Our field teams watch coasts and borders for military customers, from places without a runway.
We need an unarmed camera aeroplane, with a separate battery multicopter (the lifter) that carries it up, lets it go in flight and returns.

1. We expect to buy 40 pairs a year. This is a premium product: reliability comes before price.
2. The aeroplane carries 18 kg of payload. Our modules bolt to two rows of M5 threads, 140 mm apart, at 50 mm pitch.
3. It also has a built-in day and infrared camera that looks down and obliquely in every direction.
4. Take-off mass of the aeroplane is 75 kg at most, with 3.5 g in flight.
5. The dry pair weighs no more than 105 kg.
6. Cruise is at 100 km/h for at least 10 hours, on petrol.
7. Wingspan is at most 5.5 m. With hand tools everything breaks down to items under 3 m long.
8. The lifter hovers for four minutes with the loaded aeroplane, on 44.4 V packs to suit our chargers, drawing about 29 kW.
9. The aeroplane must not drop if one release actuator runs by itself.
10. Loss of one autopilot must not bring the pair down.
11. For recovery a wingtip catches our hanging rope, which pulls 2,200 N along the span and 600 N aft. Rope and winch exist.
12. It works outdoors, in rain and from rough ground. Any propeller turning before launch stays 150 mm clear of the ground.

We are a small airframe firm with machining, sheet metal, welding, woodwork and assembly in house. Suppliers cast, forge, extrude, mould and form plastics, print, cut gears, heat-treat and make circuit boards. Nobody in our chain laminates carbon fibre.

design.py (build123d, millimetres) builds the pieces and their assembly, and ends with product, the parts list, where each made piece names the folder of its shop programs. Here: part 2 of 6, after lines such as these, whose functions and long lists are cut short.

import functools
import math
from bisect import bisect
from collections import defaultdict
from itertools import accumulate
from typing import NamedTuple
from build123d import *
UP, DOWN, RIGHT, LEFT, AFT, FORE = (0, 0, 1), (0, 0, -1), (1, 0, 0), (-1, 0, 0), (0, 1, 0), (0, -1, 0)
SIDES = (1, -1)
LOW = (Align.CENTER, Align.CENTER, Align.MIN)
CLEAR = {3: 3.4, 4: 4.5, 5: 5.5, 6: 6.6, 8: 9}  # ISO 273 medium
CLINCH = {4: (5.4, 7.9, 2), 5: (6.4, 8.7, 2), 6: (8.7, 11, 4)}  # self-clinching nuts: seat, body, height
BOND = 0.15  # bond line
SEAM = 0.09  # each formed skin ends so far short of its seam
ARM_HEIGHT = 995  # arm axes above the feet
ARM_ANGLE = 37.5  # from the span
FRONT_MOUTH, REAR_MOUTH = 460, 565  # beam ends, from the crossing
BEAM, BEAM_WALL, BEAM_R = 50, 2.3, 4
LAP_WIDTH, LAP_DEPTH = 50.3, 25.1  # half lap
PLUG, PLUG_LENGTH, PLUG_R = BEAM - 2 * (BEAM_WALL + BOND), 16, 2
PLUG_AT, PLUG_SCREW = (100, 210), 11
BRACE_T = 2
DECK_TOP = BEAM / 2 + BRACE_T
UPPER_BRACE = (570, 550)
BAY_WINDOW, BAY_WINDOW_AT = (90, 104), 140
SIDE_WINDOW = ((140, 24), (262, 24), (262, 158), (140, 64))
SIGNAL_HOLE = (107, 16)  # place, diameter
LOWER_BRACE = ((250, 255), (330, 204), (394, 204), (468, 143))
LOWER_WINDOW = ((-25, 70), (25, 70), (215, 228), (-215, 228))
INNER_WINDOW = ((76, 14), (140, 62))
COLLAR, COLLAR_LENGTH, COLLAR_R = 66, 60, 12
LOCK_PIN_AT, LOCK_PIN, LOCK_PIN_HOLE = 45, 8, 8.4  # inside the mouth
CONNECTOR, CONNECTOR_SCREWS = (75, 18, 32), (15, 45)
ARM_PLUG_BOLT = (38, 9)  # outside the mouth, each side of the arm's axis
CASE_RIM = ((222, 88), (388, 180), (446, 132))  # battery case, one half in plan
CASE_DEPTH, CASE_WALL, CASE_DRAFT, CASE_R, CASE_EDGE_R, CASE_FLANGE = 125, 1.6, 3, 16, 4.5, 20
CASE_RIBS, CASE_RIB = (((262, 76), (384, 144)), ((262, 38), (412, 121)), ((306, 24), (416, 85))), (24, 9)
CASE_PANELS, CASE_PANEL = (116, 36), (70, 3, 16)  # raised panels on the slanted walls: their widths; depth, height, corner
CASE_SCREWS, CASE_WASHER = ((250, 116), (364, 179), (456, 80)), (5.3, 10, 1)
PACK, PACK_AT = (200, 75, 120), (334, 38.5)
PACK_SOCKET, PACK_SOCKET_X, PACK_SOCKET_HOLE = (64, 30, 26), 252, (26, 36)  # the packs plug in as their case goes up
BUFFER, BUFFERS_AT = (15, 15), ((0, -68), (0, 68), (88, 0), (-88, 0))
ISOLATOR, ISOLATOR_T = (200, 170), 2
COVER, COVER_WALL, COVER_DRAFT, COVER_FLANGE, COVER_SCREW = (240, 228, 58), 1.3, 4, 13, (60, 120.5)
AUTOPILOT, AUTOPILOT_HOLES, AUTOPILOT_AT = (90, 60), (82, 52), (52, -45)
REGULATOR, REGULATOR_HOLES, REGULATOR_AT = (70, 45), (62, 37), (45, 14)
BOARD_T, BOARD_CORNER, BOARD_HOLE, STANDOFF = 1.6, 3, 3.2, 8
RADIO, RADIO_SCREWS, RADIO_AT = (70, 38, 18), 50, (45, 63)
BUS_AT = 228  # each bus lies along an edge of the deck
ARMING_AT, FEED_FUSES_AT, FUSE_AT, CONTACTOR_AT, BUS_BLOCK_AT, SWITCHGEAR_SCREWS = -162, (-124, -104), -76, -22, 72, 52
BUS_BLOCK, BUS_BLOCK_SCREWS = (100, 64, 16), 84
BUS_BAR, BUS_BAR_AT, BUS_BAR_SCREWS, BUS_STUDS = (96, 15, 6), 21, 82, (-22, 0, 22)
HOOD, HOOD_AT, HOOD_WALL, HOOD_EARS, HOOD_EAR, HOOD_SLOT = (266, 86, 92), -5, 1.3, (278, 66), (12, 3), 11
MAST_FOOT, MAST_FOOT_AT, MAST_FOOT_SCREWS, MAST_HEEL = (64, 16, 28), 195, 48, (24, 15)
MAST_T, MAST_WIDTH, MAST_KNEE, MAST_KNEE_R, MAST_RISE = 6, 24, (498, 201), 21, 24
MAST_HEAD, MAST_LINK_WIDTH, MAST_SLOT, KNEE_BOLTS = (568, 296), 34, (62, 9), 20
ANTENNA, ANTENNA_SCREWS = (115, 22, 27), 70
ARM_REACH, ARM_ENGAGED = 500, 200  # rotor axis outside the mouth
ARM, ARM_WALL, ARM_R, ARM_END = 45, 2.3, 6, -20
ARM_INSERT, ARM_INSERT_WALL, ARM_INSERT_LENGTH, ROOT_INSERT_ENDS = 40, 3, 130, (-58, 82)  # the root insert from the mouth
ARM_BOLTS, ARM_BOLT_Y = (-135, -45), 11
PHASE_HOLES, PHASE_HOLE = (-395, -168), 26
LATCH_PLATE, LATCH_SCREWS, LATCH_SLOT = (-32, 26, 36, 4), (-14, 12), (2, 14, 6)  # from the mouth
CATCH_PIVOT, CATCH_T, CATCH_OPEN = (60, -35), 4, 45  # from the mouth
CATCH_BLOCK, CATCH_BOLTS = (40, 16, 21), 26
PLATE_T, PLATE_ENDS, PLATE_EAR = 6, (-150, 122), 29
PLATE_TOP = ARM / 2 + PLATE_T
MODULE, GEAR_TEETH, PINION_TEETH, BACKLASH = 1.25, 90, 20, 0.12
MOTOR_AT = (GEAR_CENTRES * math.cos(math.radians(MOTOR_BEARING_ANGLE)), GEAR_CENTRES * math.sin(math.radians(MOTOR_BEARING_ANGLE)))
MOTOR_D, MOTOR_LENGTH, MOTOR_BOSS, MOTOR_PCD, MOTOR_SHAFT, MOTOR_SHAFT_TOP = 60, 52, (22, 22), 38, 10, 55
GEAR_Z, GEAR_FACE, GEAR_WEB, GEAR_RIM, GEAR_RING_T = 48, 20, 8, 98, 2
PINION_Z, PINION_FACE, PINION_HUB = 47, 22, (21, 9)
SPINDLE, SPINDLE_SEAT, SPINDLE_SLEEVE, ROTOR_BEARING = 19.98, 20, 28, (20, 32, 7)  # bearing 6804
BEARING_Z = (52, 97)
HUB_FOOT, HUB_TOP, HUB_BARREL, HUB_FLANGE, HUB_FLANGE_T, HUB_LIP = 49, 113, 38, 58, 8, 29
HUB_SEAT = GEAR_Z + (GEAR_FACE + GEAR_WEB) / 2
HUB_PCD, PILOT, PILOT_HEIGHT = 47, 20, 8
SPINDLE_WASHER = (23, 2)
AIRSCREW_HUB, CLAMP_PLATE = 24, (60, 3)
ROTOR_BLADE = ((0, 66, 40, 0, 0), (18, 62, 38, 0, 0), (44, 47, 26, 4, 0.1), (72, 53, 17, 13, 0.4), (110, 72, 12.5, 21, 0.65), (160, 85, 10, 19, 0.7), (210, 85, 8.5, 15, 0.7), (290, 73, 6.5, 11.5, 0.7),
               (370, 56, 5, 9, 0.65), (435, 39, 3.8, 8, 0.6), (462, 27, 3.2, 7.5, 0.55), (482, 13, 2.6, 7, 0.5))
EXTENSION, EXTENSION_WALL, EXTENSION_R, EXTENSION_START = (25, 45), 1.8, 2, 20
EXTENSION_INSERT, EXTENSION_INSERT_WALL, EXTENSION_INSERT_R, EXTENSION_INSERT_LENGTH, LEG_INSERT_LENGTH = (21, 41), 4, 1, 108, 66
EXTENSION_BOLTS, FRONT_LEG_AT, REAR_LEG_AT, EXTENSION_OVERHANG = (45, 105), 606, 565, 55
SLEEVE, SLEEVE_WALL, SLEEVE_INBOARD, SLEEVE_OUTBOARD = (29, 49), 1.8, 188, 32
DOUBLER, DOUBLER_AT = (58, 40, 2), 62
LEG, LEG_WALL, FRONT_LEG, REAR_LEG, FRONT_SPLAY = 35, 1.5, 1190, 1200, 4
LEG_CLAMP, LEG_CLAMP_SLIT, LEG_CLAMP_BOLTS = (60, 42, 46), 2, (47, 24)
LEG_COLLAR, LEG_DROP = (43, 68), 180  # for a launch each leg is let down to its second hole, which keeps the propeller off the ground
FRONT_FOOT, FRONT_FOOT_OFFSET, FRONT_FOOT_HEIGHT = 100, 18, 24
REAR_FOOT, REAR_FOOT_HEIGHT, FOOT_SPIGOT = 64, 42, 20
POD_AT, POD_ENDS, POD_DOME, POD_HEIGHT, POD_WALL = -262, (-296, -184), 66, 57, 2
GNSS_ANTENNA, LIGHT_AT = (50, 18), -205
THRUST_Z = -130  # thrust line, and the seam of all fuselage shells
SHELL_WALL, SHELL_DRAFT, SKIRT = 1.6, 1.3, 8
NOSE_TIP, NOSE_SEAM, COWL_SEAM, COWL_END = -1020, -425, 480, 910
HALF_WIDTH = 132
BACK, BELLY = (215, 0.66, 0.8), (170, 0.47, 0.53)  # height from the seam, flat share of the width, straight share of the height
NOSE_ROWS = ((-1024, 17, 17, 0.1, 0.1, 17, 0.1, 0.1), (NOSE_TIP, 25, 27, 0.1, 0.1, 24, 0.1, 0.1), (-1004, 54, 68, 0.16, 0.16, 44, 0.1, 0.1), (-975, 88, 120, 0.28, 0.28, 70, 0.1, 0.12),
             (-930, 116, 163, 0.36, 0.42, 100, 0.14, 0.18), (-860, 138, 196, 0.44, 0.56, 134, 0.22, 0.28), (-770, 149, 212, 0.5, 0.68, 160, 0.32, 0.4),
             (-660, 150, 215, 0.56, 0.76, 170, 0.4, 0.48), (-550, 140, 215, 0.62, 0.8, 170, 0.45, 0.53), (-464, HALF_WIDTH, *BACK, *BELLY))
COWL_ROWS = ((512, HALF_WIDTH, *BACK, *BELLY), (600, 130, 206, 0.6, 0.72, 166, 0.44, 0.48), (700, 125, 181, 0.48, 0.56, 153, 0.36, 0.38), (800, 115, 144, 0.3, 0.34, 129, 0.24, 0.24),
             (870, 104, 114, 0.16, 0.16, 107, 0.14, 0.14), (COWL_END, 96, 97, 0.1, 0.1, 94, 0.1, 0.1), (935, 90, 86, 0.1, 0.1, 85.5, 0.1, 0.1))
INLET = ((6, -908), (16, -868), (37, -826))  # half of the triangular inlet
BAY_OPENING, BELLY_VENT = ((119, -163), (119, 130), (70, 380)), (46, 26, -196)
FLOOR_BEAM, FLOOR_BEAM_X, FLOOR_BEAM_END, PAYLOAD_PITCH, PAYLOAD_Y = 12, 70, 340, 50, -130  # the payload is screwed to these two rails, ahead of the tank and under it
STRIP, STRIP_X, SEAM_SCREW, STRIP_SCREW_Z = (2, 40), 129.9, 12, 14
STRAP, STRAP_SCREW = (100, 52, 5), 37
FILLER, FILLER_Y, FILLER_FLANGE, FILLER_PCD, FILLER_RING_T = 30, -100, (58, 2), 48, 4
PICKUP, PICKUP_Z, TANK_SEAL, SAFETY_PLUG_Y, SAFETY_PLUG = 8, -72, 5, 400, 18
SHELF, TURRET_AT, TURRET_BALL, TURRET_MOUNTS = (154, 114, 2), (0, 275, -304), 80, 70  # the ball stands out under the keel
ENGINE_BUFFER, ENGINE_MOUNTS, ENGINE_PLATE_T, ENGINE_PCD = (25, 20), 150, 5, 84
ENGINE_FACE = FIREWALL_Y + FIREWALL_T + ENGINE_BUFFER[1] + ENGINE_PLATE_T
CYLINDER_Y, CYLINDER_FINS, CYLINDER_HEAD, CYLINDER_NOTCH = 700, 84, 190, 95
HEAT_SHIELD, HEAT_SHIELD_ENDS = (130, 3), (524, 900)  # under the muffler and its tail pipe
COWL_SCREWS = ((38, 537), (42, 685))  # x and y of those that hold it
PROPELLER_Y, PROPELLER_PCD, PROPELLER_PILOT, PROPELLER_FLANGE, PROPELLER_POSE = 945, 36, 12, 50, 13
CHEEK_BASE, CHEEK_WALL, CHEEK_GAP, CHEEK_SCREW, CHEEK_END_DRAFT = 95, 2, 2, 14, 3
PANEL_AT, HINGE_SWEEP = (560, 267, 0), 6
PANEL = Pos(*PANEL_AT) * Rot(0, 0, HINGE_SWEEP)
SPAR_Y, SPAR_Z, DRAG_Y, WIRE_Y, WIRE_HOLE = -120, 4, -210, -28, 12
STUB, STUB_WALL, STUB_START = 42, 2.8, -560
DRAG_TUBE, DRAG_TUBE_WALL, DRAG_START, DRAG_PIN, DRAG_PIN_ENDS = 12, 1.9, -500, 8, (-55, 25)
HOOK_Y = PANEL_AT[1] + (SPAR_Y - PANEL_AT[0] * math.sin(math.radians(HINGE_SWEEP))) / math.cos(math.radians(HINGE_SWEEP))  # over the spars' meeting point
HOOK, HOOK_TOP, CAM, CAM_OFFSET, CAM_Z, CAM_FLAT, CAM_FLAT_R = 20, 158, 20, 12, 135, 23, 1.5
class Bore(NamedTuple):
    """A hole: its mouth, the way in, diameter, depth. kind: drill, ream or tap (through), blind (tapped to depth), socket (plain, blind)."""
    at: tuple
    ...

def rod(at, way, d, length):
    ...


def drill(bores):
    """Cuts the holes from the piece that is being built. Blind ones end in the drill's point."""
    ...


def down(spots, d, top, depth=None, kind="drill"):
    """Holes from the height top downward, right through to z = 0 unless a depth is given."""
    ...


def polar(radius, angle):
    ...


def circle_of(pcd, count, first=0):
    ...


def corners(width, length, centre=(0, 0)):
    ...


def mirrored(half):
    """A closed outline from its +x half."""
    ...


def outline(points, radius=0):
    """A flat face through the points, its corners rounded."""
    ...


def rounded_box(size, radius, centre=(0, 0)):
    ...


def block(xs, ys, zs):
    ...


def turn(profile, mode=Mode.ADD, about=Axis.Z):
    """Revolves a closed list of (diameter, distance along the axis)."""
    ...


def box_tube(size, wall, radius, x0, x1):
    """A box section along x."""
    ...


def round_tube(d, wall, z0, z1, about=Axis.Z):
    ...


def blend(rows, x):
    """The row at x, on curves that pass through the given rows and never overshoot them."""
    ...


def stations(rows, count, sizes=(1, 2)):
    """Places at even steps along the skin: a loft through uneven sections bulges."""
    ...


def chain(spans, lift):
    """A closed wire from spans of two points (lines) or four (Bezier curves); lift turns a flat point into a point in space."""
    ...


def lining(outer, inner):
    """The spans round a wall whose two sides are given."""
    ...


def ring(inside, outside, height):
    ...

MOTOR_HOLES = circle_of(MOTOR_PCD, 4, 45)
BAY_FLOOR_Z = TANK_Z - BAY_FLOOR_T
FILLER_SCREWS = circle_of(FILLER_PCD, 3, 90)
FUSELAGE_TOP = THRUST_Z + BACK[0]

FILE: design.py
# ---------------------------------------------------------------- camera turret: origin at the ball's centre
SHELF_Z = BAY_FLOOR_Z - FLOOR_BEAM - SHELF[2]
TURRET_TOP = SHELF_Z - BUFFER[1] - TURRET_AT[2]
TURRET_CHEEK, TURRET_YOKE, TURRET_FLANGE, TURRET_NECK, TURRET_AXLE = 28, 48, (112, 2), (40, 18), (16, 7)


def make_turret_base():
    (flange, thick), (neck, long) = TURRET_FLANGE, TURRET_NECK
    with BuildPart() as base:
        turn(((0, TURRET_TOP), (flange, TURRET_TOP), (flange, TURRET_TOP - thick), (TURRET_BALL, TURRET_TOP - thick), (TURRET_BALL, TURRET_YOKE + 0.3), (neck + 0.1, TURRET_YOKE + 0.3), (neck + 0.1, TURRET_YOKE + long + 0.2), (0, TURRET_YOKE + long + 0.2)))
        drill(down(corners(TURRET_MOUNTS, TURRET_MOUNTS), CLEAR[4], TURRET_TOP, thick))
    return base.part


def make_turret_yoke():
    r, (axle, long) = TURRET_BALL / 2, TURRET_AXLE
    with BuildPart() as yoke:
        with BuildSketch(Plane.XZ):
            with BuildLine():
                Polyline((r, 0), (r, TURRET_YOKE), (0, TURRET_YOKE), (0, -r))
                RadiusArc((0, -r), (r, 0), -r)
            make_face()
        revolve(axis=Axis.Z)
        add(block((-TURRET_CHEEK - 0.3, TURRET_CHEEK + 0.3), (-r - 1, r + 1), (-r - 1, r + 1)), mode=Mode.SUBTRACT)
        add(rod((0, 0, TURRET_YOKE), UP, *TURRET_NECK))
        add(rod((-TURRET_CHEEK - long - 0.2, 0, 0), RIGHT, axle + 0.1, 2 * (TURRET_CHEEK + long + 0.2)), mode=Mode.SUBTRACT)
    return yoke.part


def make_turret_ball():
    axle, long = TURRET_AXLE
    with BuildPart() as ball:
        Sphere(TURRET_BALL / 2, rotation=(0, 90, 0))
        Box(2 * TURRET_CHEEK, TURRET_BALL + 2, TURRET_BALL + 2, mode=Mode.INTERSECT)
        add(rod((-TURRET_CHEEK - long, 0, 0), RIGHT, axle, 2 * (TURRET_CHEEK + long)))
        add([rod((x, 0, 10 - TURRET_BALL / 2), DOWN, d, 12) for x, d in ((-10, 26), (15, 18))], mode=Mode.SUBTRACT)  # day and infrared lenses
    return ball.part


# ---------------------------------------------------------------- engine: origin on the thrust line, y as in the aeroplane
CRANK, CRANK_START, ENGINE_NOSE, MUFFLER_Z, TAIL_PIPE = 20, 600, PROPELLER_Y - 20, -84, (750, COWL_END + 12)


def make_engine():
    with BuildPart() as engine:
        turn(((0, ENGINE_FACE), (110, ENGINE_FACE), (110, 550), (70, 565), (70, 625), (92, 640), (92, 760), (58, 800), (46, ENGINE_NOSE), (CRANK + 0.1, ENGINE_NOSE), (CRANK + 0.1, CRANK_START), (0, CRANK_START)), about=Axis.Y)
        for s in SIDES:
            add(rod((s * 30, CYLINDER_Y, 0), (s, 0, 0), 52, CYLINDER_HEAD - 30))
            add([rod((s * x, CYLINDER_Y, 0), (s, 0, 0), CYLINDER_FINS, 2.5) for x in range(88, 176, 12)])
            add(rod((s * 180, CYLINDER_Y + 20, 0), AFT, 14, 20))  # spark plug cap
            add(rod((s * 66, CYLINDER_Y, -20), (-s * 0.55, 0, -1), 22, 62))  # exhaust pipe
        add(rod((0, CYLINDER_Y, 40), UP, 42, 36))  # throttle body and air filter
        add(rod((0, CYLINDER_Y, 76), UP, 70, 34))
        add(rod((0, 590, MUFFLER_Z), AFT, 66, 170))  # muffler and tail pipe
        add(rod((0, TAIL_PIPE[0], MUFFLER_Z + 18), AFT, 20, TAIL_PIPE[1] - TAIL_PIPE[0]))
        add([rod((x, ENGINE_FACE, z), AFT, 6, 14) for x, z in circle_of(ENGINE_PCD, 4)], mode=Mode.SUBTRACT)
        add([rod((s * CYLINDER_HEAD, CYLINDER_Y, z * CHEEK_SCREW), (-s, 0, 0), 4, 9) for s in SIDES for z in SIDES], mode=Mode.SUBTRACT)
    return engine.part


def make_crankshaft():
    with BuildPart() as crank:
        turn(((0, CRANK_START + 0.2), (CRANK, CRANK_START + 0.2), (CRANK, ENGINE_NOSE + 0.3), (PROPELLER_FLANGE, ENGINE_NOSE + 0.3), (PROPELLER_FLANGE, PROPELLER_Y), (PROPELLER_PILOT, PROPELLER_Y), (PROPELLER_PILOT, PROPELLER_Y + 10), (0, PROPELLER_Y + 10)), about=Axis.Y)
        add([rod((x, PROPELLER_Y, z), FORE, 5, 16) for x, z in circle_of(PROPELLER_PCD, 6, PROPELLER_POSE)], mode=Mode.SUBTRACT)
    return crank.part


def board(size, holes):
    with BuildPart() as piece:
        with BuildSketch():
            RectangleRounded(*size, BOARD_CORNER)
        extrude(amount=BOARD_T)
        drill(down(corners(*holes), BOARD_HOLE, BOARD_T))
    return piece.part


def make_autopilot_board():
    return board(AUTOPILOT, AUTOPILOT_HOLES)


def make_regulator_board():
    return board(REGULATOR, REGULATOR_HOLES)


# ---------------------------------------------------------------- lifter hub
ARMS = {"front right": -ARM_ANGLE, "rear right": ARM_ANGLE, "rear left": 180 - ARM_ANGLE, "front left": 180 + ARM_ANGLE}
BRACE_SCREWS = {r: [tuple((Rot(0, 0, a) * Pos(r, s * PLUG_SCREW)).position)[:2] for a in ARMS.values() for s in SIDES] for r in PLUG_AT}
BEAM_PLUGS = [s * r for r in PLUG_AT for s in SIDES]
BEAM_HOLES = [*(Bore((x, s * PLUG_SCREW, BEAM / 2), DOWN, CLEAR[6], BEAM) for x in BEAM_PLUGS for s in SIDES), *(Bore((x, -BEAM / 2, 0), AFT, CLEAR[4], BEAM) for x in BEAM_PLUGS),
              *(Bore((x, 0, BEAM / 2), DOWN, LOCK_PIN_HOLE, BEAM) for x in (FRONT_MOUTH - LOCK_PIN_AT, LOCK_PIN_AT - REAR_MOUTH))]


def make_hub_beam():
    with BuildPart() as beam:
        box_tube((BEAM, BEAM), BEAM_WALL, BEAM_R, -REAR_MOUTH, FRONT_MOUTH)
        with Locations(Location((0, 0, BEAM / 2 - LAP_DEPTH), 2 * ARM_ANGLE)):
            Box(2 * BEAM, LAP_WIDTH, BEAM, align=LOW, mode=Mode.SUBTRACT)
        drill(BEAM_HOLES)
    return beam.part


PLUG_HOLES = [*(Bore((0, s * PLUG_SCREW, z * PLUG / 2), (0, 0, -z), 6, 13, "blind") for s in SIDES for z in SIDES), Bore((0, -PLUG / 2, 0), AFT, CLEAR[4], PLUG)]


def make_beam_plug():
    with BuildPart() as plug:
        with BuildSketch(Plane.YZ):
            RectangleRounded(PLUG, PLUG, PLUG_R)
        extrude(amount=PLUG_LENGTH / 2, both=True)
        drill(PLUG_HOLES)
    return plug.part


COLLAR_WALL = (COLLAR - BEAM) / 2 - BOND
COLLAR_HOLES = [Bore((-LOCK_PIN_AT, 0, COLLAR / 2), DOWN, LOCK_PIN_HOLE, COLLAR_WALL), Bore((-LOCK_PIN_AT, 0, -COLLAR / 2), UP, LOCK_PIN, COLLAR_WALL, "tap"),
                *(Bore((-x, s * COLLAR / 2, 0), (0, -s, 0), 4, COLLAR_WALL, "tap") for x in CONNECTOR_SCREWS for s in SIDES),
                *(Bore((LATCH_SCREWS[0], s * LATCH_SCREWS[1], -COLLAR / 2), UP, 4, COLLAR_WALL, "tap") for s in SIDES)]


def make_socket_collar():
    with BuildPart() as collar:
        with BuildSketch(Plane.YZ):
            RectangleRounded(COLLAR, COLLAR, COLLAR_R)
            RectangleRounded(BEAM + 2 * BOND, BEAM + 2 * BOND, BEAM_R + BOND, mode=Mode.SUBTRACT)
        extrude(amount=-COLLAR_LENGTH)
        drill(COLLAR_HOLES)
    return collar.part


HOOD_SCREWS = corners(*HOOD_EARS, (HOOD_AT, 0))
BUS_SCREWS = [*((x, s * SWITCHGEAR_SCREWS / 2) for x in (ARMING_AT, *FEED_FUSES_AT, FUSE_AT, CONTACTOR_AT) for s in SIDES), *((BUS_BLOCK_AT + s * BUS_BLOCK_SCREWS / 2, 0) for s in SIDES), *HOOD_SCREWS]
COVER_SCREWS = corners(2 * COVER_SCREW[0], 2 * COVER_SCREW[1])
MAST_FOOT_Y = MAST_T / 2 + MAST_FOOT[1] / 2
MAST_SCREWS = [(MAST_FOOT_AT + s * MAST_FOOT_SCREWS / 2, MAST_FOOT_Y) for s in SIDES]
UPPER_BRACE_SEATS = down([(s * x, s * (BUS_AT + y)) for x, y in BUS_SCREWS for s in SIDES] + COVER_SCREWS, CLINCH[4][0], BRACE_T, kind="ream")


def make_upper_brace():
    with BuildPart() as brace:
        with BuildSketch():
            RectangleRounded(*UPPER_BRACE, 25)
            with Locations(*[(0, s * BAY_WINDOW_AT) for s in SIDES]):
                RectangleRounded(*BAY_WINDOW, 15, mode=Mode.SUBTRACT)
            add([outline([(a * x, b * y) for x, y in SIDE_WINDOW], 10) for a in SIDES for b in SIDES], mode=Mode.SUBTRACT)
        extrude(amount=BRACE_T)
        drill(down(sum(BRACE_SCREWS.values(), []), CLEAR[6], BRACE_T) + down(BUFFERS_AT, CLEAR[4], BRACE_T) + UPPER_BRACE_SEATS)
        drill(down([(s * x, y) for x, y in MAST_SCREWS for s in SIDES], CLEAR[5], BRACE_T) + down([(s * SIGNAL_HOLE[0], 0) for s in SIDES], SIGNAL_HOLE[1], BRACE_T))
    return brace.part


CASE_HOLES = [(x, s * y) for x, y in CASE_SCREWS for s in SIDES]
CLINCH_SEATS = down([(s * x, y) for x, y in CASE_HOLES for s in SIDES], CLINCH[5][0], BRACE_T, kind="ream")
PACK_SOCKETS = corners(2 * PACK_SOCKET_X, 2 * PACK_AT[1])
PACK_SOCKET_SCREWS = [(x, y + s * RADIO_SCREWS / 2) for x, y in PACK_SOCKETS for s in SIDES]


def make_lower_brace():
    with BuildPart() as brace:
        with BuildSketch():
            add(outline(mirrored([*((x, -y) for x, y in LOWER_BRACE), *reversed(LOWER_BRACE)]), 15))
            add([outline([(x, s * y) for x, y in LOWER_WINDOW], 10) for s in SIDES], mode=Mode.SUBTRACT)
            add([outline([(s * x, y) for y, x in mirrored([at[::-1] for at in INNER_WINDOW])], 8) for s in SIDES], mode=Mode.SUBTRACT)
            add([rounded_box(PACK_SOCKET_HOLE, 4, at) for at in PACK_SOCKETS], mode=Mode.SUBTRACT)
        extrude(amount=BRACE_T)
        drill(down(sum(BRACE_SCREWS.values(), []), CLEAR[6], BRACE_T) + down([(s * MAST_FOOT_AT, MAST_FOOT_Y) for s in SIDES], CLEAR[5], BRACE_T) + CLINCH_SEATS)
        drill(down(PACK_SOCKET_SCREWS, CLEAR[4], BRACE_T))
    return brace.part


def case_plan(inset):
    return Face(outline([*((x, -y) for x, y in CASE_RIM), *reversed(CASE_RIM)], CASE_R).outer_wire().offset_2d(-inset))


def case_tub(inset):
    """The tub with its ribs, hanging from z = 0; with an inset, the room inside."""
    depth, (wide, high) = CASE_DEPTH - inset, CASE_RIB
    with BuildPart() as tub:
        loft([case_plan(inset), Pos(0, 0, -depth) * case_plan(inset + depth * math.tan(math.radians(CASE_DRAFT)))], ruled=True)
        fillet(tub.edges().group_by(Axis.Z)[0], CASE_EDGE_R - inset)
        with BuildSketch(Plane.XY.offset(-depth)):
            for (x0, y0), (x1, y1) in CASE_RIBS:
                for s in SIDES:
                    SlotCenterPoint(((x0 + x1) / 2, s * (y0 + y1) / 2), (x1, s * y1), wide - 1.2 * inset)
        extrude(amount=-high, taper=30)
        deep, proud, corner = CASE_PANEL
        for a, b, long in zip(CASE_RIM, CASE_RIM[1:], CASE_PANELS):
            for s in SIDES:
                start, end = (Vector(x, s * y) for x, y in (a, b))
                wall = Plane((start + end) / 2, x_dir=s * (start - end), z_dir=Vector(UP).cross(s * (end - start)))
                wall = Plane(Location(wall) * Rot(CASE_DRAFT, 0, 0) * Pos(0, 0, -inset - 0.5))
                half, low = long / 2 - 0.4 * inset, 0.4 * inset - deep
                panel = outline(mirrored([(half, low), (half + 8, 10)]))
                extrude(wall * panel.fillet_2d(corner - 0.4 * inset, panel.vertices().group_by(Axis.Y)[0]), proud + 0.5, taper=45)
        split(bisect_by=Plane.XY, keep=Keep.BOTTOM)
    return tub.part


def make_battery_case():
    with BuildPart() as case:
        extrude(case_plan(-CASE_FLANGE), CASE_WALL, dir=DOWN)
        add(case_tub(0))
        add(case_tub(CASE_WALL), mode=Mode.SUBTRACT)
        drill(down(CASE_HOLES, CLEAR[5], 0, CASE_WALL))
    return case.part


BOARD_SEATS = [*(p for s in SIDES for p in corners(*AUTOPILOT_HOLES, (s * AUTOPILOT_AT[0], AUTOPILOT_AT[1]))), *(p for s in SIDES for p in corners(*REGULATOR_HOLES, (s * REGULATOR_AT[0], REGULATOR_AT[1])))]
ISOLATOR_SEATS = down(BOARD_SEATS, 4.2, ISOLATOR_T, kind="ream")


def make_isolator_plate():
    with BuildPart() as plate:
        with BuildSketch():
            RectangleRounded(*ISOLATOR, 6)
        extrude(amount=ISOLATOR_T)
        drill(ISOLATOR_SEATS + down([*BUFFERS_AT, *((a * RADIO_AT[0] + b * RADIO_SCREWS / 2, RADIO_AT[1]) for a in SIDES for b in SIDES)], CLEAR[4], ISOLATOR_T))
    return plate.part


def cover_dome(inset):
    with BuildPart() as dome:
        with BuildSketch():
            RectangleRounded(COVER[0] - 2 * inset, COVER[1] - 2 * inset, 24 - inset)
        extrude(amount=COVER[2] - inset, taper=COVER_DRAFT)
        fillet(dome.edges().group_by(Axis.Z)[-1], 10 - inset)
    return dome.part


COVER_HOLES = down(COVER_SCREWS, CLEAR[4], COVER_WALL)


def make_avionics_cover():
    with BuildPart() as cover:
        Box(COVER[0] + 2 * COVER_FLANGE, COVER[1] + 2 * COVER_FLANGE, COVER_WALL, align=LOW)
        add(cover_dome(0))
        add(cover_dome(COVER_WALL), mode=Mode.SUBTRACT)
        drill(COVER_HOLES)
    return cover.part


BUS_BLOCK_TAPS = down(corners(BUS_BAR_SCREWS, 2 * BUS_BAR_AT), 4, BUS_BLOCK[2], 11, "blind")  # the live screws end inside the insulator
BUS_BLOCK_HOLES = down([(s * BUS_BLOCK_SCREWS / 2, 0) for s in SIDES], CLEAR[4], BUS_BLOCK[2]) + down([(x, s * BUS_BAR_AT) for x in BUS_STUDS for s in SIDES], 7, BUS_BLOCK[2], 4, "socket")


def make_bus_block():
    with BuildPart() as insulator:
        with BuildSketch():
            RectangleRounded(*BUS_BLOCK[:2], 4)
        extrude(amount=BUS_BLOCK[2])
        drill(BUS_BLOCK_TAPS + BUS_BLOCK_HOLES)
    return insulator.part


BUS_BAR_HOLES = down([(x, 0) for x in BUS_STUDS], 6, BUS_BAR[2], kind="tap") + down([(s * BUS_BAR_SCREWS / 2, 0) for s in SIDES], CLEAR[4], BUS_BAR[2])


def make_bus_bar():
    with BuildPart() as bar:
        with BuildSketch():
            RectangleRounded(*BUS_BAR[:2], 3)
        extrude(amount=BUS_BAR[2])
        drill(BUS_BAR_HOLES)
    return bar.part


def hood_body(inset):
    with BuildPart() as body:
        extrude(rounded_box([size - 2 * inset for size in HOOD[:2]], 6 - inset, (HOOD_AT, 0)), HOOD[2] - inset, dir=UP)
        fillet(body.edges().group_by(Axis.Z)[-1], 5 - inset)
    return body.part


def make_bus_hood():
    (ear, thick), roof, start = HOOD_EAR, HOOD[2] - 6, HOOD_AT - HOOD[0] / 2
    with BuildPart() as hood:  # keeps rain, tools and fingers off the bus; its slots drop over the cables
        add(hood_body(0))
        for s in SIDES:
            extrude(rounded_box((HOOD_EARS[0] + ear, ear), 4, (HOOD_AT, s * HOOD_EARS[1] / 2)), thick, dir=UP)
        add(hood_body(HOOD_WALL), mode=Mode.SUBTRACT)
        add([block((BUS_BLOCK_AT + x - HOOD_SLOT / 2, BUS_BLOCK_AT + x + HOOD_SLOT / 2), (0, -HOOD[1]), (0, roof)) for x in BUS_STUDS], mode=Mode.SUBTRACT)
        add(block((start - 1, HOOD_AT), (-10 - HOOD_SLOT / 2, HOOD_SLOT / 2 - 10), (0, roof)), mode=Mode.SUBTRACT)
        drill(down(HOOD_SCREWS, CLEAR[4], thick))
    return hood.part


MAST_FOOT_BOLTS = [(s * MAST_FOOT_SCREWS / 2, 0) for s in SIDES]
MAST_FOOT_HOLES = [*down(MAST_FOOT_BOLTS, CLEAR[5], MAST_FOOT[2]), *(Bore((s * MAST_HEEL[0] / 2, -MAST_FOOT[1] / 2, MAST_HEEL[1]), AFT, 5, MAST_FOOT[1], "tap") for s in SIDES)]
MAST_PILLAR_HOLES = [*down(MAST_FOOT_BOLTS, 5, BEAM, 12, "blind"), Bore((0, 0, 0), UP, 5, 12, "blind")]


def make_mast_foot():
    with BuildPart() as foot:
        Box(*MAST_FOOT, align=LOW)
        drill(MAST_FOOT_HOLES)
    return foot.part


def make_mast_pillar():
    with BuildPart() as pillar:  # between the braces, so that both carry the mast
        Box(*MAST_FOOT[:2], BEAM, align=LOW)
        drill(MAST_PILLAR_HOLES)
    return pillar.part


HEEL_BOLTS = [(MAST_FOOT_AT + s * MAST_HEEL[0] / 2, DECK_TOP + MAST_HEEL[1]) for s in SIDES]
KNEE_HOLES = [(MAST_KNEE[0] + s * KNEE_BOLTS / 2, MAST_KNEE[1]) for s in SIDES]
HEAD_HOLES = [(MAST_HEAD[0] + s * ANTENNA_SCREWS / 2, MAST_HEAD[1]) for s in SIDES]
MAST_STRUT_HOLES = down(HEEL_BOLTS + KNEE_HOLES, CLEAR[5], MAST_T)
MAST_LINK_HOLES = down(KNEE_HOLES, CLEAR[5], MAST_T) + down(HEAD_HOLES, CLEAR[4], MAST_T)


def strut_height(x):
    return MAST_KNEE[1] + (x - MAST_KNEE[0]) * math.tan(math.radians(MAST_RISE))


def make_mast_strut():
    edge = lambda x, s: (x, strut_height(x) + s * MAST_WIDTH / 2 / math.cos(math.radians(MAST_RISE)))
    heel, toe = MAST_FOOT_AT - MAST_FOOT[0] / 2, MAST_FOOT_AT + MAST_FOOT[0] / 2
    with BuildPart() as strut:  # x from the hub's middle, y up from the arms
        with BuildSketch():
            add(outline([(heel, DECK_TOP + 2), (toe, DECK_TOP + 2), edge(toe + 25, -1), edge(MAST_KNEE[0], -1), edge(MAST_KNEE[0], 1), edge(heel, 1)], 5))
            with Locations(MAST_KNEE):
                Circle(MAST_KNEE_R)
        extrude(amount=MAST_T)
        drill(MAST_STRUT_HOLES)
    return strut.part


def make_mast_link():
    middle = [(a + b) / 2 for a, b in zip(MAST_KNEE, MAST_HEAD)]
    angle = math.degrees(math.atan2(MAST_HEAD[1] - MAST_KNEE[1], MAST_HEAD[0] - MAST_KNEE[0]))
    with BuildPart() as link:
        with BuildSketch():
            with Locations(tuple(middle)):
                Rectangle(math.dist(MAST_KNEE, MAST_HEAD) - 4, MAST_LINK_WIDTH, rotation=angle)
                SlotOverall(*MAST_SLOT, rotation=angle, mode=Mode.SUBTRACT)
            with Locations(MAST_KNEE):
                Circle(MAST_KNEE_R)
            with Locations(MAST_HEAD):
                SlotOverall(ANTENNA[0] - 10, ANTENNA[2] - 3)
        extrude(amount=MAST_T)
        drill(MAST_LINK_HOLES)
    return link.part


# ---------------------------------------------------------------- arm
MOUTH = -ARM_REACH
ARM_PLATE_BOLTS = [(x, s * ARM_BOLT_Y) for x in ARM_BOLTS for s in SIDES]
CATCH_Y = CATCH_T / 2 + CATCH_BLOCK[1] / 2 + 0.1
CATCH_BLOCK_BOLTS = [(MOUTH + CATCH_PIVOT[0] + s * CATCH_BOLTS / 2, CATCH_Y) for s in SIDES]
ANTENNA_HOLE = 6


def arm_root_holes(size):
    return [*down(CATCH_BLOCK_BOLTS, CLEAR[4], size / 2, size), *down([(MOUTH - LOCK_PIN_AT, 0)], LOCK_PIN_HOLE, size / 2, size),
            *(Bore((MOUTH + ARM_PLUG_BOLT[0], -size / 2, s * ARM_PLUG_BOLT[1]), AFT, CLEAR[4], size) for s in SIDES)]


ARM_HOLES = [*down(ARM_PLATE_BOLTS, CLEAR[5], ARM / 2, ARM), *arm_root_holes(ARM), *(Bore((x, -ARM / 2, 0), AFT, PHASE_HOLE, ARM) for x in PHASE_HOLES),
             *down([(POD_AT, 0)], ANTENNA_HOLE, ARM / 2, ARM_WALL), Bore((LIGHT_AT, 0, -ARM / 2), UP, ANTENNA_HOLE, ARM_WALL)]


def make_rotor_arm():
    with BuildPart() as arm:
        box_tube((ARM, ARM), ARM_WALL, ARM_R, MOUTH - ARM_ENGAGED, ARM_END)
        drill(ARM_HOLES)
    return arm.part


ARM_INSERT_HOLES = down(ARM_PLATE_BOLTS, CLEAR[5], ARM_INSERT / 2, ARM_INSERT)


def make_arm_insert():
    with BuildPart() as insert:
        box_tube((ARM_INSERT, ARM_INSERT), ARM_INSERT_WALL, ARM_R - ARM_WALL, ARM_END - ARM_INSERT_LENGTH, ARM_END)
        drill(ARM_INSERT_HOLES)
    return insert.part


def make_arm_root_insert():
    with BuildPart() as insert:  # backs the arm's walls at the beam's mouth and under its bolts
        box_tube((ARM_INSERT, ARM_INSERT), ARM_INSERT_WALL, ARM_R - ARM_WALL, *(MOUTH + x for x in ROOT_INSERT_ENDS))
        drill(arm_root_holes(ARM_INSERT))
    return insert.part


def make_latch_plate():
    back, front, wide, thick = LATCH_PLATE
    with BuildPart() as plate:  # x from the mouth
        with BuildSketch():
            with Locations(((back + front) / 2, 0)):
                RectangleRounded(front - back, wide, 5)
            with Locations(((LATCH_SLOT[0] + LATCH_SLOT[1]) / 2, 0)):
                RectangleRounded(LATCH_SLOT[1] - LATCH_SLOT[0], LATCH_SLOT[2], 0.8, mode=Mode.SUBTRACT)
        extrude(amount=thick)
        drill(down([(LATCH_SCREWS[0], s * LATCH_SCREWS[1]) for s in SIDES], CLEAR[4], thick))
    return plate.part


CATCH_REACH = CATCH_PIVOT[0] - LATCH_SLOT[1] + 0.3
CATCH_BACK = -COLLAR / 2 - LATCH_PLATE[3] - CATCH_PIVOT[1]
CATCH_PIVOT_HOLE = down([(0, 0)], 6.1, CATCH_T, kind="ream")


def make_draw_catch():
    tail_r, head_room = 4, -ARM / 2 - CATCH_PIVOT[1]
    tail = (head_room - tail_r) / math.sin(math.radians(CATCH_OPEN))  # it meets the arm when the catch is open
    with BuildPart() as catch:  # origin on its pivot, y up
        with BuildSketch():
            Circle(CATCH_REACH + 7)  # the hook is an arc about the pivot, so that the pull can't open it
            Circle(CATCH_REACH, mode=Mode.SUBTRACT)
            add(outline([(-60, -8), (0, -8), (0, 7), (-60, 7)]), mode=Mode.INTERSECT)
            add(outline([(-92, -19), (-92, -13), (-62, -9), (-56, CATCH_BACK), (0, CATCH_BACK), (0, -7), (-56, -14)], 1.5))
            Circle(8)
            SlotCenterPoint((tail / 2, 0), (tail, 0), 2 * tail_r)
        extrude(amount=CATCH_T)
        drill(CATCH_PIVOT_HOLE)
    return catch.part


CATCH_BLOCK_HOLES = [*(Bore((s * CATCH_BOLTS / 2, 0, 0), DOWN, 4, 12, "blind") for s in SIDES), Bore((0, -CATCH_BLOCK[1] / 2, CATCH_PIVOT[1] + ARM / 2), AFT, 5, CATCH_BLOCK[1], "tap")]


def make_catch_block():
    with BuildPart() as bearer:
        Box(*CATCH_BLOCK, align=(Align.CENTER, Align.CENTER, Align.MAX))
        drill(CATCH_BLOCK_HOLES)
    return bearer.part


MOTOR_SCREWS = [(MOTOR_AT[0] + x, MOTOR_AT[1] + y) for x, y in MOTOR_HOLES]
MOTOR_PLATE_SEATS = down([(0, 0)], SPINDLE_SEAT, PLATE_T, kind="ream") + down([MOTOR_AT], MOTOR_BOSS[0] + 0.05, PLATE_T, kind="ream")
MOTOR_PLATE_HOLES = down(ARM_PLATE_BOLTS + [(x, 0) for x in EXTENSION_BOLTS], CLEAR[5], PLATE_T) + down(MOTOR_SCREWS, CLEAR[4], PLATE_T)


def motor_plate_plan():
    (inner, outer), half, (x, y) = PLATE_ENDS, ARM / 2, MOTOR_AT
    with BuildSketch() as plan:
        add(outline([(inner, -half), (30, -half), (outer, -EXTENSION[0] / 2), (outer, EXTENSION[0] / 2), (30, half), (x + PLATE_EAR + 16, half), (x + PLATE_EAR, y), (x + PLATE_EAR, y + PLATE_EAR),
                     (x - PLATE_EAR, y + PLATE_EAR), (x - PLATE_EAR, y), (x - PLATE_EAR - 16, half), (inner, half)], 10))
        with Locations((sum(ARM_BOLTS) / 2, 0)):
            SlotOverall(62, 22, mode=Mode.SUBTRACT)
    return plan.sketch

def make_motor_plate():
    with BuildPart() as plate:
        extrude(motor_plate_plan(), PLATE_T)
        drill(MOTOR_PLATE_SEATS + MOTOR_PLATE_HOLES)
    return plate.part


SPINDLE_END = BEARING_Z[1] + ROTOR_BEARING[2] - 0.3
SPINDLE_HALF = ((SPINDLE, SPINDLE_END - 0.8), (SPINDLE - 1.6, SPINDLE_END))
SPINDLE_HOLES = [Bore((0, 0, s * SPINDLE_END), (0, 0, -s), 6, 14, "blind") for s in SIDES]


def make_rotor_spindle():
    with BuildPart() as spindle:  # no step notches it, for the rotors bend it twice a turn: sleeve and spacers place the bearings
        turn((*SPINDLE_HALF, (0, SPINDLE_END), (0, -SPINDLE_END), *((d, -z) for d, z in reversed(SPINDLE_HALF))))
        drill(SPINDLE_HOLES)
    return spindle.part


HUB_OUTSIDE = ((HUB_BARREL - 1.04, HUB_FOOT), (HUB_BARREL - 0.04, HUB_FOOT + 0.5), (HUB_BARREL - 0.04, HUB_SEAT), (HUB_FLANGE, HUB_SEAT), (HUB_FLANGE, HUB_SEAT + HUB_FLANGE_T), (HUB_BARREL, HUB_SEAT + HUB_FLANGE_T),
               (HUB_BARREL, HUB_TOP - HUB_FLANGE_T), (HUB_FLANGE, HUB_TOP - HUB_FLANGE_T), (HUB_FLANGE, HUB_TOP))
HUB_BORE = ROTOR_BEARING[1] - 0.02  # N7, as the outer rings turn
HUB_INSIDE = ((ROTOR_BEARING[1] + 1, HUB_TOP), (HUB_BORE, HUB_TOP - 0.5), (HUB_BORE, BEARING_Z[0]), (HUB_LIP, BEARING_Z[0]), (HUB_LIP, HUB_FOOT))
ROTOR_SCREWS, GEAR_SCREWS = circle_of(HUB_PCD, 4, 45), circle_of(HUB_PCD + 1, 4)
HUB_TAPS = [*(Bore((x, y, HUB_TOP), DOWN, 5, HUB_FLANGE_T, "tap") for x, y in ROTOR_SCREWS), *(Bore((x, y, HUB_SEAT), UP, 4, HUB_FLANGE_T, "tap") for x, y in GEAR_SCREWS)]


def make_rotor_hub():
    with BuildPart() as hub:
        turn(HUB_OUTSIDE + HUB_INSIDE)
        drill(HUB_TAPS)
    return hub.part


SPACER_LENGTH = BEARING_Z[1] - BEARING_Z[0] - ROTOR_BEARING[2]
INNER_SPACER, OUTER_SPACER = (ROTOR_BEARING[0] + 0.2, 23), (HUB_LIP, ROTOR_BEARING[1] - 0.2)


def make_inner_spacer():
    return ring(*INNER_SPACER, SPACER_LENGTH)


def make_bearing_spacer():
    return ring(*INNER_SPACER, BEARING_Z[0] - PLATE_TOP)


def make_spindle_sleeve():
    return ring(INNER_SPACER[0], SPINDLE_SLEEVE, ARM)


def make_outer_spacer():
    return ring(*OUTER_SPACER, SPACER_LENGTH)


def make_spindle_washer():
    return ring(CLEAR[6], *SPINDLE_WASHER)


PILOT_FOOT = BEARING_Z[1] + ROTOR_BEARING[2]
PILOT_OUTSIDE = ((ROTOR_BEARING[1] - 0.06, PILOT_FOOT), (ROTOR_BEARING[1] - 0.06, HUB_TOP), (PILOT - 0.06, HUB_TOP), (PILOT - 0.06, HUB_TOP + PILOT_HEIGHT - 1), (PILOT - 2.06, HUB_TOP + PILOT_HEIGHT))
PILOT_INSIDE = ((14, HUB_TOP + PILOT_HEIGHT), (14, HUB_TOP - 2.5), (HUB_LIP, HUB_TOP - 2.5), (HUB_LIP, PILOT_FOOT))


def make_rotor_pilot():
    with BuildPart() as pilot:  # centres the rotor and shuts the bearings in
        turn(PILOT_OUTSIDE + PILOT_INSIDE)
    return pilot.part


def teeth(count):
    """Involute teeth of 20 degrees, one of them on +x."""
    pitch, pressure = MODULE * count / 2, math.radians(20)
    base, root, tip = pitch * math.cos(pressure), pitch - 1.25 * MODULE, pitch + MODULE
    involute = lambda a: math.tan(a) - a
    half = lambda r: math.degrees((math.pi * MODULE / 2 - BACKLASH) / (2 * pitch) + involute(pressure) - involute(math.acos(min(base / r, 1))))
    edges = []
    for k in range(count):
        middle = 360 * k / count
        rising, falling = ([polar(r, middle + s * half(r)) for r in (root, pitch, tip)] for s in (-1, 1))
        edges += [Edge.make_three_point_arc(*rising), Edge.make_line(rising[2], falling[2]), Edge.make_three_point_arc(*falling[::-1]), Edge.make_line(falling[0], polar(root, middle + 360 / count - half(root)))]
    return Face(Wire(edges))


GEAR_HOLES = down(GEAR_SCREWS, CLEAR[4], HUB_SEAT, GEAR_WEB) + down(circle_of(76, 8, 22.5), 16, HUB_SEAT, GEAR_WEB)


def make_rotor_gear():
    with BuildPart() as gear:  # fabric laminate, which runs dry on the steel pinion
        extrude(Pos(0, 0, GEAR_Z) * teeth(GEAR_TEETH), GEAR_FACE, dir=UP)
        add([rod((0, 0, HUB_SEAT), UP, GEAR_RIM, GEAR_FACE), rod((0, 0, HUB_SEAT - GEAR_WEB), DOWN, GEAR_RIM, GEAR_FACE)], mode=Mode.SUBTRACT)
        drill(GEAR_HOLES + down([(0, 0)], HUB_BARREL, HUB_SEAT, GEAR_WEB))
    return gear.part


def make_gear_ring():
    with BuildPart() as clamp:  # spreads the screws' load over the gear's web
        round_tube(HUB_FLANGE, (HUB_FLANGE - HUB_BARREL - 0.4) / 2, 0, GEAR_RING_T)
        drill(down(GEAR_SCREWS, CLEAR[4], GEAR_RING_T))
    return clamp.part


PINION_SCREW_Z = PINION_FACE + PINION_HUB[1] / 2
PINION_TAP = [Bore((PINION_HUB[0] / 2, 0, PINION_SCREW_Z), LEFT, 4, (PINION_HUB[0] - MOTOR_SHAFT) / 2 + 0.5, "tap")]


def make_motor_pinion():
    with BuildPart() as pinion:
        extrude(teeth(PINION_TEETH), PINION_FACE, dir=UP)
        Cylinder(PINION_HUB[0] / 2, PINION_FACE + PINION_HUB[1], align=LOW)
        drill(down([(0, 0)], MOTOR_SHAFT + 0.02, PINION_FACE + PINION_HUB[1]) + PINION_TAP)
    return pinion.part


BLADE_EDGE, BLADE_CAMBER, BLADE_STEP, HUB_LAND = 0.8, 0.13, 10, 54


def blade_section(x, chord, thick, angle, taper, hand):
    """An oval that its taper draws out to an aerofoil. The leading edge points to +y for hand 1 (anticlockwise from above), and is the higher one."""
    def pole(s, along, across, camber=0):
        y = chord * (along / 2 - 0.115 * taper)
        return y, (y - 0.2 * taper * chord) * math.tan(math.radians(angle)) + camber * chord * taper ** 2 + s * (BLADE_EDGE + (thick - BLADE_EDGE) * across) / 2
    back, face = ([pole(s, 1, 0), pole(s, 1, 0.8 * (1 + taper)), pole(s, 0.4 * taper, 1.6 - 0.4 * taper ** 2, BLADE_CAMBER), pole(s, -1, 0.8 * (1 - taper)), pole(s, -1, 0)] for s in SIDES)
    return chain(lining([back], [face]), lambda p: (x, hand * p[0], p[1]))


@functools.cache
def blades(rows, hand):
    """From tip to tip; they thrust toward +z."""
    both = [*((-x, chord, thick, -angle, -taper) for x, chord, thick, angle, taper in rows[:0:-1]), *rows]
    return Solid.make_loft([blade_section(*blend(both, x), hand) for x in stations(both, 2 * (rows[-1][0] // BLADE_STEP) + 1)])


def airscrew(rows, hand, holes):
    with BuildPart() as piece:  # glued up from maple boards, the grain along the blades
        add(blades(rows, hand))
        add([block((-HUB_LAND, HUB_LAND), (-HUB_LAND, HUB_LAND), (s * AIRSCREW_HUB / 2, s * AIRSCREW_HUB)) for s in SIDES], mode=Mode.SUBTRACT)
        drill(holes)
    return piece.part


ROTOR_HOLES = down([(0, 0)], PILOT + 0.2, AIRSCREW_HUB / 2, AIRSCREW_HUB) + down(ROTOR_SCREWS, CLEAR[5], AIRSCREW_HUB / 2, AIRSCREW_HUB)


def make_rotor_ccw():
    return airscrew(ROTOR_BLADE, 1, ROTOR_HOLES)


def make_rotor_cw():
    return airscrew(ROTOR_BLADE, -1, ROTOR_HOLES)


def clamp_plate(d, screws):
    with BuildPart() as plate:
        Cylinder(d / 2, CLAMP_PLATE[1], align=LOW)
        drill(down(screws, CLEAR[5], CLAMP_PLATE[1]) + down([(0, 0)], PROPELLER_PILOT, CLAMP_PLATE[1]))
    return plate.part


def make_rotor_clamp_plate():
    return clamp_plate(CLAMP_PLATE[0], ROTOR_SCREWS)


def leg_frame(front):
    """On the extension's axis, beside the leg; z runs up the leg."""
    return Pos(FRONT_LEG_AT if front else REAR_LEG_AT, 0, 0) * Rot(0, -FRONT_SPLAY * front, 0)


def leg_bolts(front, wide):
    return [Bore(tuple((leg_frame(front) * Pos(x, -wide / 2, z)).position), AFT, CLEAR[5], wide) for x, z in corners(*LEG_CLAMP_BOLTS)]


def extension_holes(front):
    return down([(x, 0) for x in EXTENSION_BOLTS], CLEAR[5], EXTENSION[1] / 2, EXTENSION[1]) + leg_bolts(front, EXTENSION[0])


def extension(front):
    with BuildPart() as beam:
        box_tube(EXTENSION, EXTENSION_WALL, EXTENSION_R, EXTENSION_START, leg_frame(front).position.X + EXTENSION_OVERHANG)
        drill(extension_holes(front))
    return beam.part


def make_front_extension():
    return extension(True)


def make_rear_extension():
    return extension(False)


EXTENSION_INSERT_HOLES = down([(x, 0) for x in EXTENSION_BOLTS], CLEAR[5], EXTENSION_INSERT[1] / 2, EXTENSION_INSERT[1])


def extension_insert(start, length, holes):
    with BuildPart() as insert:  # the bolts bear on it and can't crush the extension
        box_tube(EXTENSION_INSERT, EXTENSION_INSERT_WALL, EXTENSION_INSERT_R, start, start + length)
        drill(holes)
    return insert.part


def leg_insert(front):
    return extension_insert(leg_frame(front).position.X - LEG_INSERT_LENGTH / 2, LEG_INSERT_LENGTH, leg_bolts(front, EXTENSION_INSERT[0]))


def make_extension_insert():
    return extension_insert(EXTENSION_START, EXTENSION_INSERT_LENGTH, EXTENSION_INSERT_HOLES)


def make_front_leg_insert():
    return leg_insert(True)


def make_rear_leg_insert():
    return leg_insert(False)


def sleeve(front):
    at = leg_frame(front).position.X
    with BuildPart() as tube:
        box_tube(SLEEVE, SLEEVE_WALL, EXTENSION_R + SLEEVE_WALL, at - SLEEVE_INBOARD, at + SLEEVE_OUTBOARD)
        drill(leg_bolts(front, SLEEVE[0]))
    return tube.part


def make_front_sleeve():
    return sleeve(True)


def make_rear_sleeve():
    return sleeve(False)


def make_sleeve_doubler():
    with BuildPart() as plate:
        with BuildSketch():
            RectangleRounded(*DOUBLER[:2], 4)
        extrude(amount=DOUBLER[2])
    return plate.part


LEG_CLAMP_HOLES = [Bore((x, LEG_CLAMP[1] / 2, z), FORE, CLEAR[5], LEG_CLAMP[1]) for x, z in corners(*LEG_CLAMP_BOLTS)]


def make_leg_clamp():
    with BuildPart() as clamp:  # origin on the leg's axis; the two outer bolts draw the slit shut
        Box(*LEG_CLAMP)
        Cylinder(LEG / 2 + 0.02, LEG_CLAMP[2], mode=Mode.SUBTRACT)
        Box(LEG_CLAMP[0], LEG_CLAMP_SLIT, LEG_CLAMP[2], align=(Align.MIN, Align.CENTER, Align.CENTER), mode=Mode.SUBTRACT)
        drill(LEG_CLAMP_HOLES)
    return clamp.part


def leg_reach(front):
    """Along the leg, from its foot to the extension's axis."""
    return (ARM_HEIGHT - (FRONT_FOOT_HEIGHT if front else REAR_FOOT_HEIGHT)) / math.cos(math.radians(FRONT_SPLAY * front))


def leg_holes(front):
    first = leg_reach(front) - (LEG_CLAMP[2] + LEG_COLLAR[1]) / 2
    return [Bore((LEG / 2, 0, z), LEFT, CLEAR[5], LEG) for z in (first, first + LEG_DROP)]


def make_front_leg():
    return tube(LEG, LEG_WALL, FRONT_LEG, leg_holes(True))


def make_rear_leg():
    return tube(LEG, LEG_WALL, REAR_LEG, leg_holes(False))


LEG_COLLAR_OUTSIDE = ((LEG_COLLAR[0] - 3, 0), (LEG_COLLAR[0], 3), (LEG_COLLAR[0], LEG_COLLAR[1]))
LEG_COLLAR_HOLE = [Bore((LEG_COLLAR[0] / 2, 0, LEG_COLLAR[1] / 2), LEFT, CLEAR[5], LEG_COLLAR[0])]


def make_leg_collar():
    with BuildPart() as collar:  # passes the landing load to the clamp
        turn((*LEG_COLLAR_OUTSIDE, (LEG + 2 * BOND, LEG_COLLAR[1]), (LEG + 2 * BOND, 0)))
        drill(LEG_COLLAR_HOLE)
    return collar.part


FOOT_SPIGOT_D = LEG - 2 * LEG_WALL - 2 * BOND


def make_front_foot():
    rim, high, r = 11, 16, FRONT_FOOT / 2
    with BuildPart() as foot:  # origin on the floor under its middle
        with BuildSketch(Plane.XZ):
            with BuildLine():
                TangentArc((0, 0), (r, rim), tangent=(1, 0))
                Polyline((r, rim), (r, high - 1), (r - 2, high), (0, high + 2), (0, 0))
            make_face()
        revolve(axis=Axis.Z)
        with Locations(Pos(-FRONT_FOOT_OFFSET, 0, FRONT_FOOT_HEIGHT) * Rot(0, -FRONT_SPLAY, 0)):
            Cylinder(LEG / 2 + 1, 11, align=(Align.CENTER, Align.CENTER, Align.MAX))
            Cylinder(FOOT_SPIGOT_D / 2, FOOT_SPIGOT, align=LOW)
            Cylinder(FOOT_SPIGOT_D / 2 - 4, FOOT_SPIGOT, align=LOW, mode=Mode.SUBTRACT)
    return foot.part


REAR_FOOT_OUTSIDE = ((REAR_FOOT - 4, 0), (REAR_FOOT, 2), (REAR_FOOT, 8), (LEG + 8, 26), (LEG, REAR_FOOT_HEIGHT), (FOOT_SPIGOT_D, REAR_FOOT_HEIGHT), (FOOT_SPIGOT_D, REAR_FOOT_HEIGHT + FOOT_SPIGOT - 1), (FOOT_SPIGOT_D - 2, REAR_FOOT_HEIGHT + FOOT_SPIGOT))
REAR_FOOT_BORE = [Bore((0, 0, REAR_FOOT_HEIGHT + FOOT_SPIGOT), DOWN, 22, 44, "socket")]


def make_rear_foot():
    with BuildPart() as foot:
        turn(((0, 0), *REAR_FOOT_OUTSIDE, (0, REAR_FOOT_HEIGHT + FOOT_SPIGOT)))
        drill(REAR_FOOT_BORE)
    return foot.part


def make_antenna_pod():
    seat, r = ARM + 2 * BOND, POD_DOME / 2
    with BuildPart() as pod:
        with BuildSketch(Plane.YZ.offset(POD_ENDS[0])):
            RectangleRounded(seat + 2 * POD_WALL, seat + 2 * POD_WALL, ARM_R + POD_WALL)
        extrude(amount=POD_ENDS[1] - POD_ENDS[0])
        with BuildPart() as dome:
            with Locations((POD_AT, 0, -4)):
                Cylinder(r, POD_HEIGHT + 4, align=LOW)
            fillet(dome.edges().group_by(Axis.Z)[-1], 13)
            chamfer(dome.edges().group_by(Axis.Z)[0], 5)
        with BuildSketch(Plane.XZ):  # the dome runs out toward the rotors
            Polygon((POD_AT, 20), (POD_ENDS[1] - 6, 20), (POD_ENDS[1] - 6, seat / 2 + 1), (POD_AT + 22, POD_HEIGHT - 6), (POD_AT, POD_HEIGHT - 6), align=None)
        extrude(amount=14, both=True)
        with BuildSketch(Plane.YZ.offset(POD_ENDS[0] - 10)):
            RectangleRounded(seat, seat, ARM_R)
            with Locations((0, -seat / 2)):
                Rectangle(seat, seat)
            with Locations((0, -seat / 2 - 4)):
                Rectangle(2 * seat, 20)
        extrude(amount=POD_ENDS[1] - POD_ENDS[0] + 20, mode=Mode.SUBTRACT)
        add(rod((POD_AT, 0, -20), UP, GNSS_ANTENNA[0] + 1, POD_HEIGHT + 14), mode=Mode.SUBTRACT)
    return pod.part


# ---------------------------------------------------------------- fuselage
HULL_ROWS = NOSE_ROWS + COWL_ROWS
LEAN = math.tan(math.radians(SHELL_DRAFT))
BELLY_Z = THRUST_Z - BELLY[0]


def arch(half_width, high, flat, straight, inset=(0, 0), skirt=0):
    """From seam to seam: drafted sides, full corners and a flat top."""
    foot, top = half_width - inset[0], high - inset[1]
    knee, edge = (foot - LEAN * straight * high, straight * high), (flat * half_width, top)
    rise = 0.56 * (top - knee[1])
    right = [((foot + LEAN * skirt, -skirt), knee), (knee, (knee[0] - LEAN * rise, knee[1] + rise), (edge[0] + 0.56 * (knee[0] - edge[0]), top), edge)]
    return [*right, (edge, (-edge[0], top)), *([(-x, z) for x, z in reversed(span)] for span in reversed(right))]


def hull_arch(y, half, inset=0, skirt=0):
    """The upper (1) or lower (-1) half of the fuselage at y."""
    k = 2 if half > 0 else 5
    before, row, after = (blend(HULL_ROWS, y + step) for step in (-0.5, 0, 0.5))
    return arch(row[1], *row[k:k + 3], [inset * math.hypot(1, after[i] - before[i]) for i in (1, k)], skirt)


def hull_loft(start, end, half, spans):
    """Lofted where the fuselage tapers, straight between the nose's last row and the cowl's first."""
    section = lambda y: chain(spans(y), lambda p: (p[0], y, THRUST_Z + half * p[1]))
    front, back = max(start, NOSE_ROWS[-1][0]), min(end, COWL_ROWS[0][0])
    lengths = [Solid.extrude(Face(section(front)), (0, back - front, 0))] if front < back else []
    for a, b in ((start, min(front, end)), (max(back, start), end)):
        if a < b:
            lengths.append(Solid.make_loft([section(y) for y in stations([blend(HULL_ROWS, a + (b - a) * k / 80) for k in range(81)], 44)]))
    return lengths[0].fuse(*lengths[1:]) if lengths[1:] else lengths[0]


def hull_room(start, end, half, inset=SHELL_WALL):
    return hull_loft(start, end, half, lambda y: hull_arch(y, half, inset, SKIRT))


def shell(start, end, half, holes=(), openings=()):
    with BuildPart() as piece:
        add(hull_loft(start + SEAM, end - SEAM, half, lambda y: lining(hull_arch(y, half, 0, -SEAM), hull_arch(y, half, SHELL_WALL, -SEAM))))
        for opening in openings:
            extrude(Pos(0, 0, THRUST_Z + half * 60) * opening, BACK[0], dir=(0, 0, half), mode=Mode.SUBTRACT)
        drill(holes)
    return piece.part


def side_at(z):
    return HALF_WIDTH - LEAN * abs(z - THRUST_Z)


def strap_screws(half, y):
    return [Bore((s * STRAP_SCREW, y, FUSELAGE_TOP if half > 0 else BELLY_Z), (0, 0, -half), CLEAR[4], SHELL_WALL) for s in SIDES]


def strip_screws(half, y):
    return [Bore((s * side_at(THRUST_Z + STRIP_SCREW_Z - 3.8), y, THRUST_Z + half * STRIP_SCREW_Z), (-s, 0, 0), CLEAR[4], SHELL_WALL) for s in SIDES]


def both_wings(bores):
    """Holes given in the right wing's axes, on both sides of the aeroplane."""
    right = [b._replace(at=tuple((PANEL * Pos(*b.at)).position), way=tuple(Vector(b.way).rotate(Axis.Z, HINGE_SWEEP))) for b in bores]
    return right + other_side(right)


def other_side(bores):
    return [b._replace(at=(-b.at[0], *b.at[1:]), way=(-b.way[0], *b.way[1:])) for b in bores]


def span_at(x, y):
    """How far along the right wing its line y crosses the aeroplane's x."""
    return (x - PANEL_AT[0]) / math.cos(math.radians(HINGE_SWEEP)) + y * math.tan(math.radians(HINGE_SWEEP))


NOSE_HOLES = {half: strap_screws(half, NOSE_SEAM - SEAM_SCREW) + strip_screws(half, NOSE_SEAM - SEAM_SCREW) for half in SIDES}
COWL_HOLES = {half: strap_screws(half, COWL_SEAM + SEAM_SCREW) + strip_screws(half, COWL_SEAM + SEAM_SCREW) for half in SIDES}
MIDDLE_HOLES = {half: strap_screws(half, NOSE_SEAM + SEAM_SCREW) + strap_screws(half, COWL_SEAM - SEAM_SCREW) for half in SIDES}
WING_HOLES = both_wings([Bore((span_at(side_at(z) + 3, y), y, z), LEFT, d, 8) for y, z, d in ((SPAR_Y, SPAR_Z, STUB + 2 * BOND), (DRAG_Y, 0, DRAG_TUBE + 2 * BOND), (WIRE_Y, 0, WIRE_HOLE))])
BACK_HOLES = [*(Bore((0, y, FUSELAGE_TOP), DOWN, d, SHELL_WALL) for y, d in ((FILLER_Y, FILLER + 7), (HOOK_Y, HOOK + 1), (SAFETY_PLUG_Y, SAFETY_PLUG))),
              *down([(x, FILLER_Y + y) for x, y in FILLER_SCREWS], CLEAR[3], FUSELAGE_TOP, SHELL_WALL)]
CYLINDER_NOTCHES = [Bore((s * HALF_WIDTH, CYLINDER_Y, THRUST_Z), (-s, 0, 0), CYLINDER_NOTCH, 16) for s in SIDES]


def inlet():
    return outline(mirrored(INLET))


def belly_openings():
    return [outline(mirrored(BAY_OPENING), 6), rounded_box(BELLY_VENT[:2], 8, (0, BELLY_VENT[2]))]


def make_upper_nose_shell():
    return shell(NOSE_TIP, NOSE_SEAM, 1, NOSE_HOLES[1])


def make_lower_nose_shell():
    return shell(NOSE_TIP, NOSE_SEAM, -1, NOSE_HOLES[-1], [inlet_opening()])


def inlet_opening():
    face = inlet()
    return face.fillet_2d(5.5, [v for v in face.vertices() if abs(v.Y - INLET[1][1]) > 1])


def make_upper_middle_shell():
    return shell(NOSE_SEAM, COWL_SEAM, 1, MIDDLE_HOLES[1] + WING_HOLES + BACK_HOLES)


def make_lower_middle_shell():
    return shell(NOSE_SEAM, COWL_SEAM, -1, MIDDLE_HOLES[-1], belly_openings())


def make_upper_cowl():
    return shell(COWL_SEAM, COWL_END, 1, COWL_HOLES[1] + CYLINDER_NOTCHES)


def belly_at(y):
    return THRUST_Z - blend(HULL_ROWS, y)[5]


SHIELD_HOLES = [Bore((s * x, y, belly_at(y)), tuple(Vector(0, belly_at(y - 0.5) - belly_at(y + 0.5), 1).normalized()), CLEAR[4], SHELL_WALL + BOND + HEAT_SHIELD[1]) for x, y in COWL_SCREWS for s in SIDES]
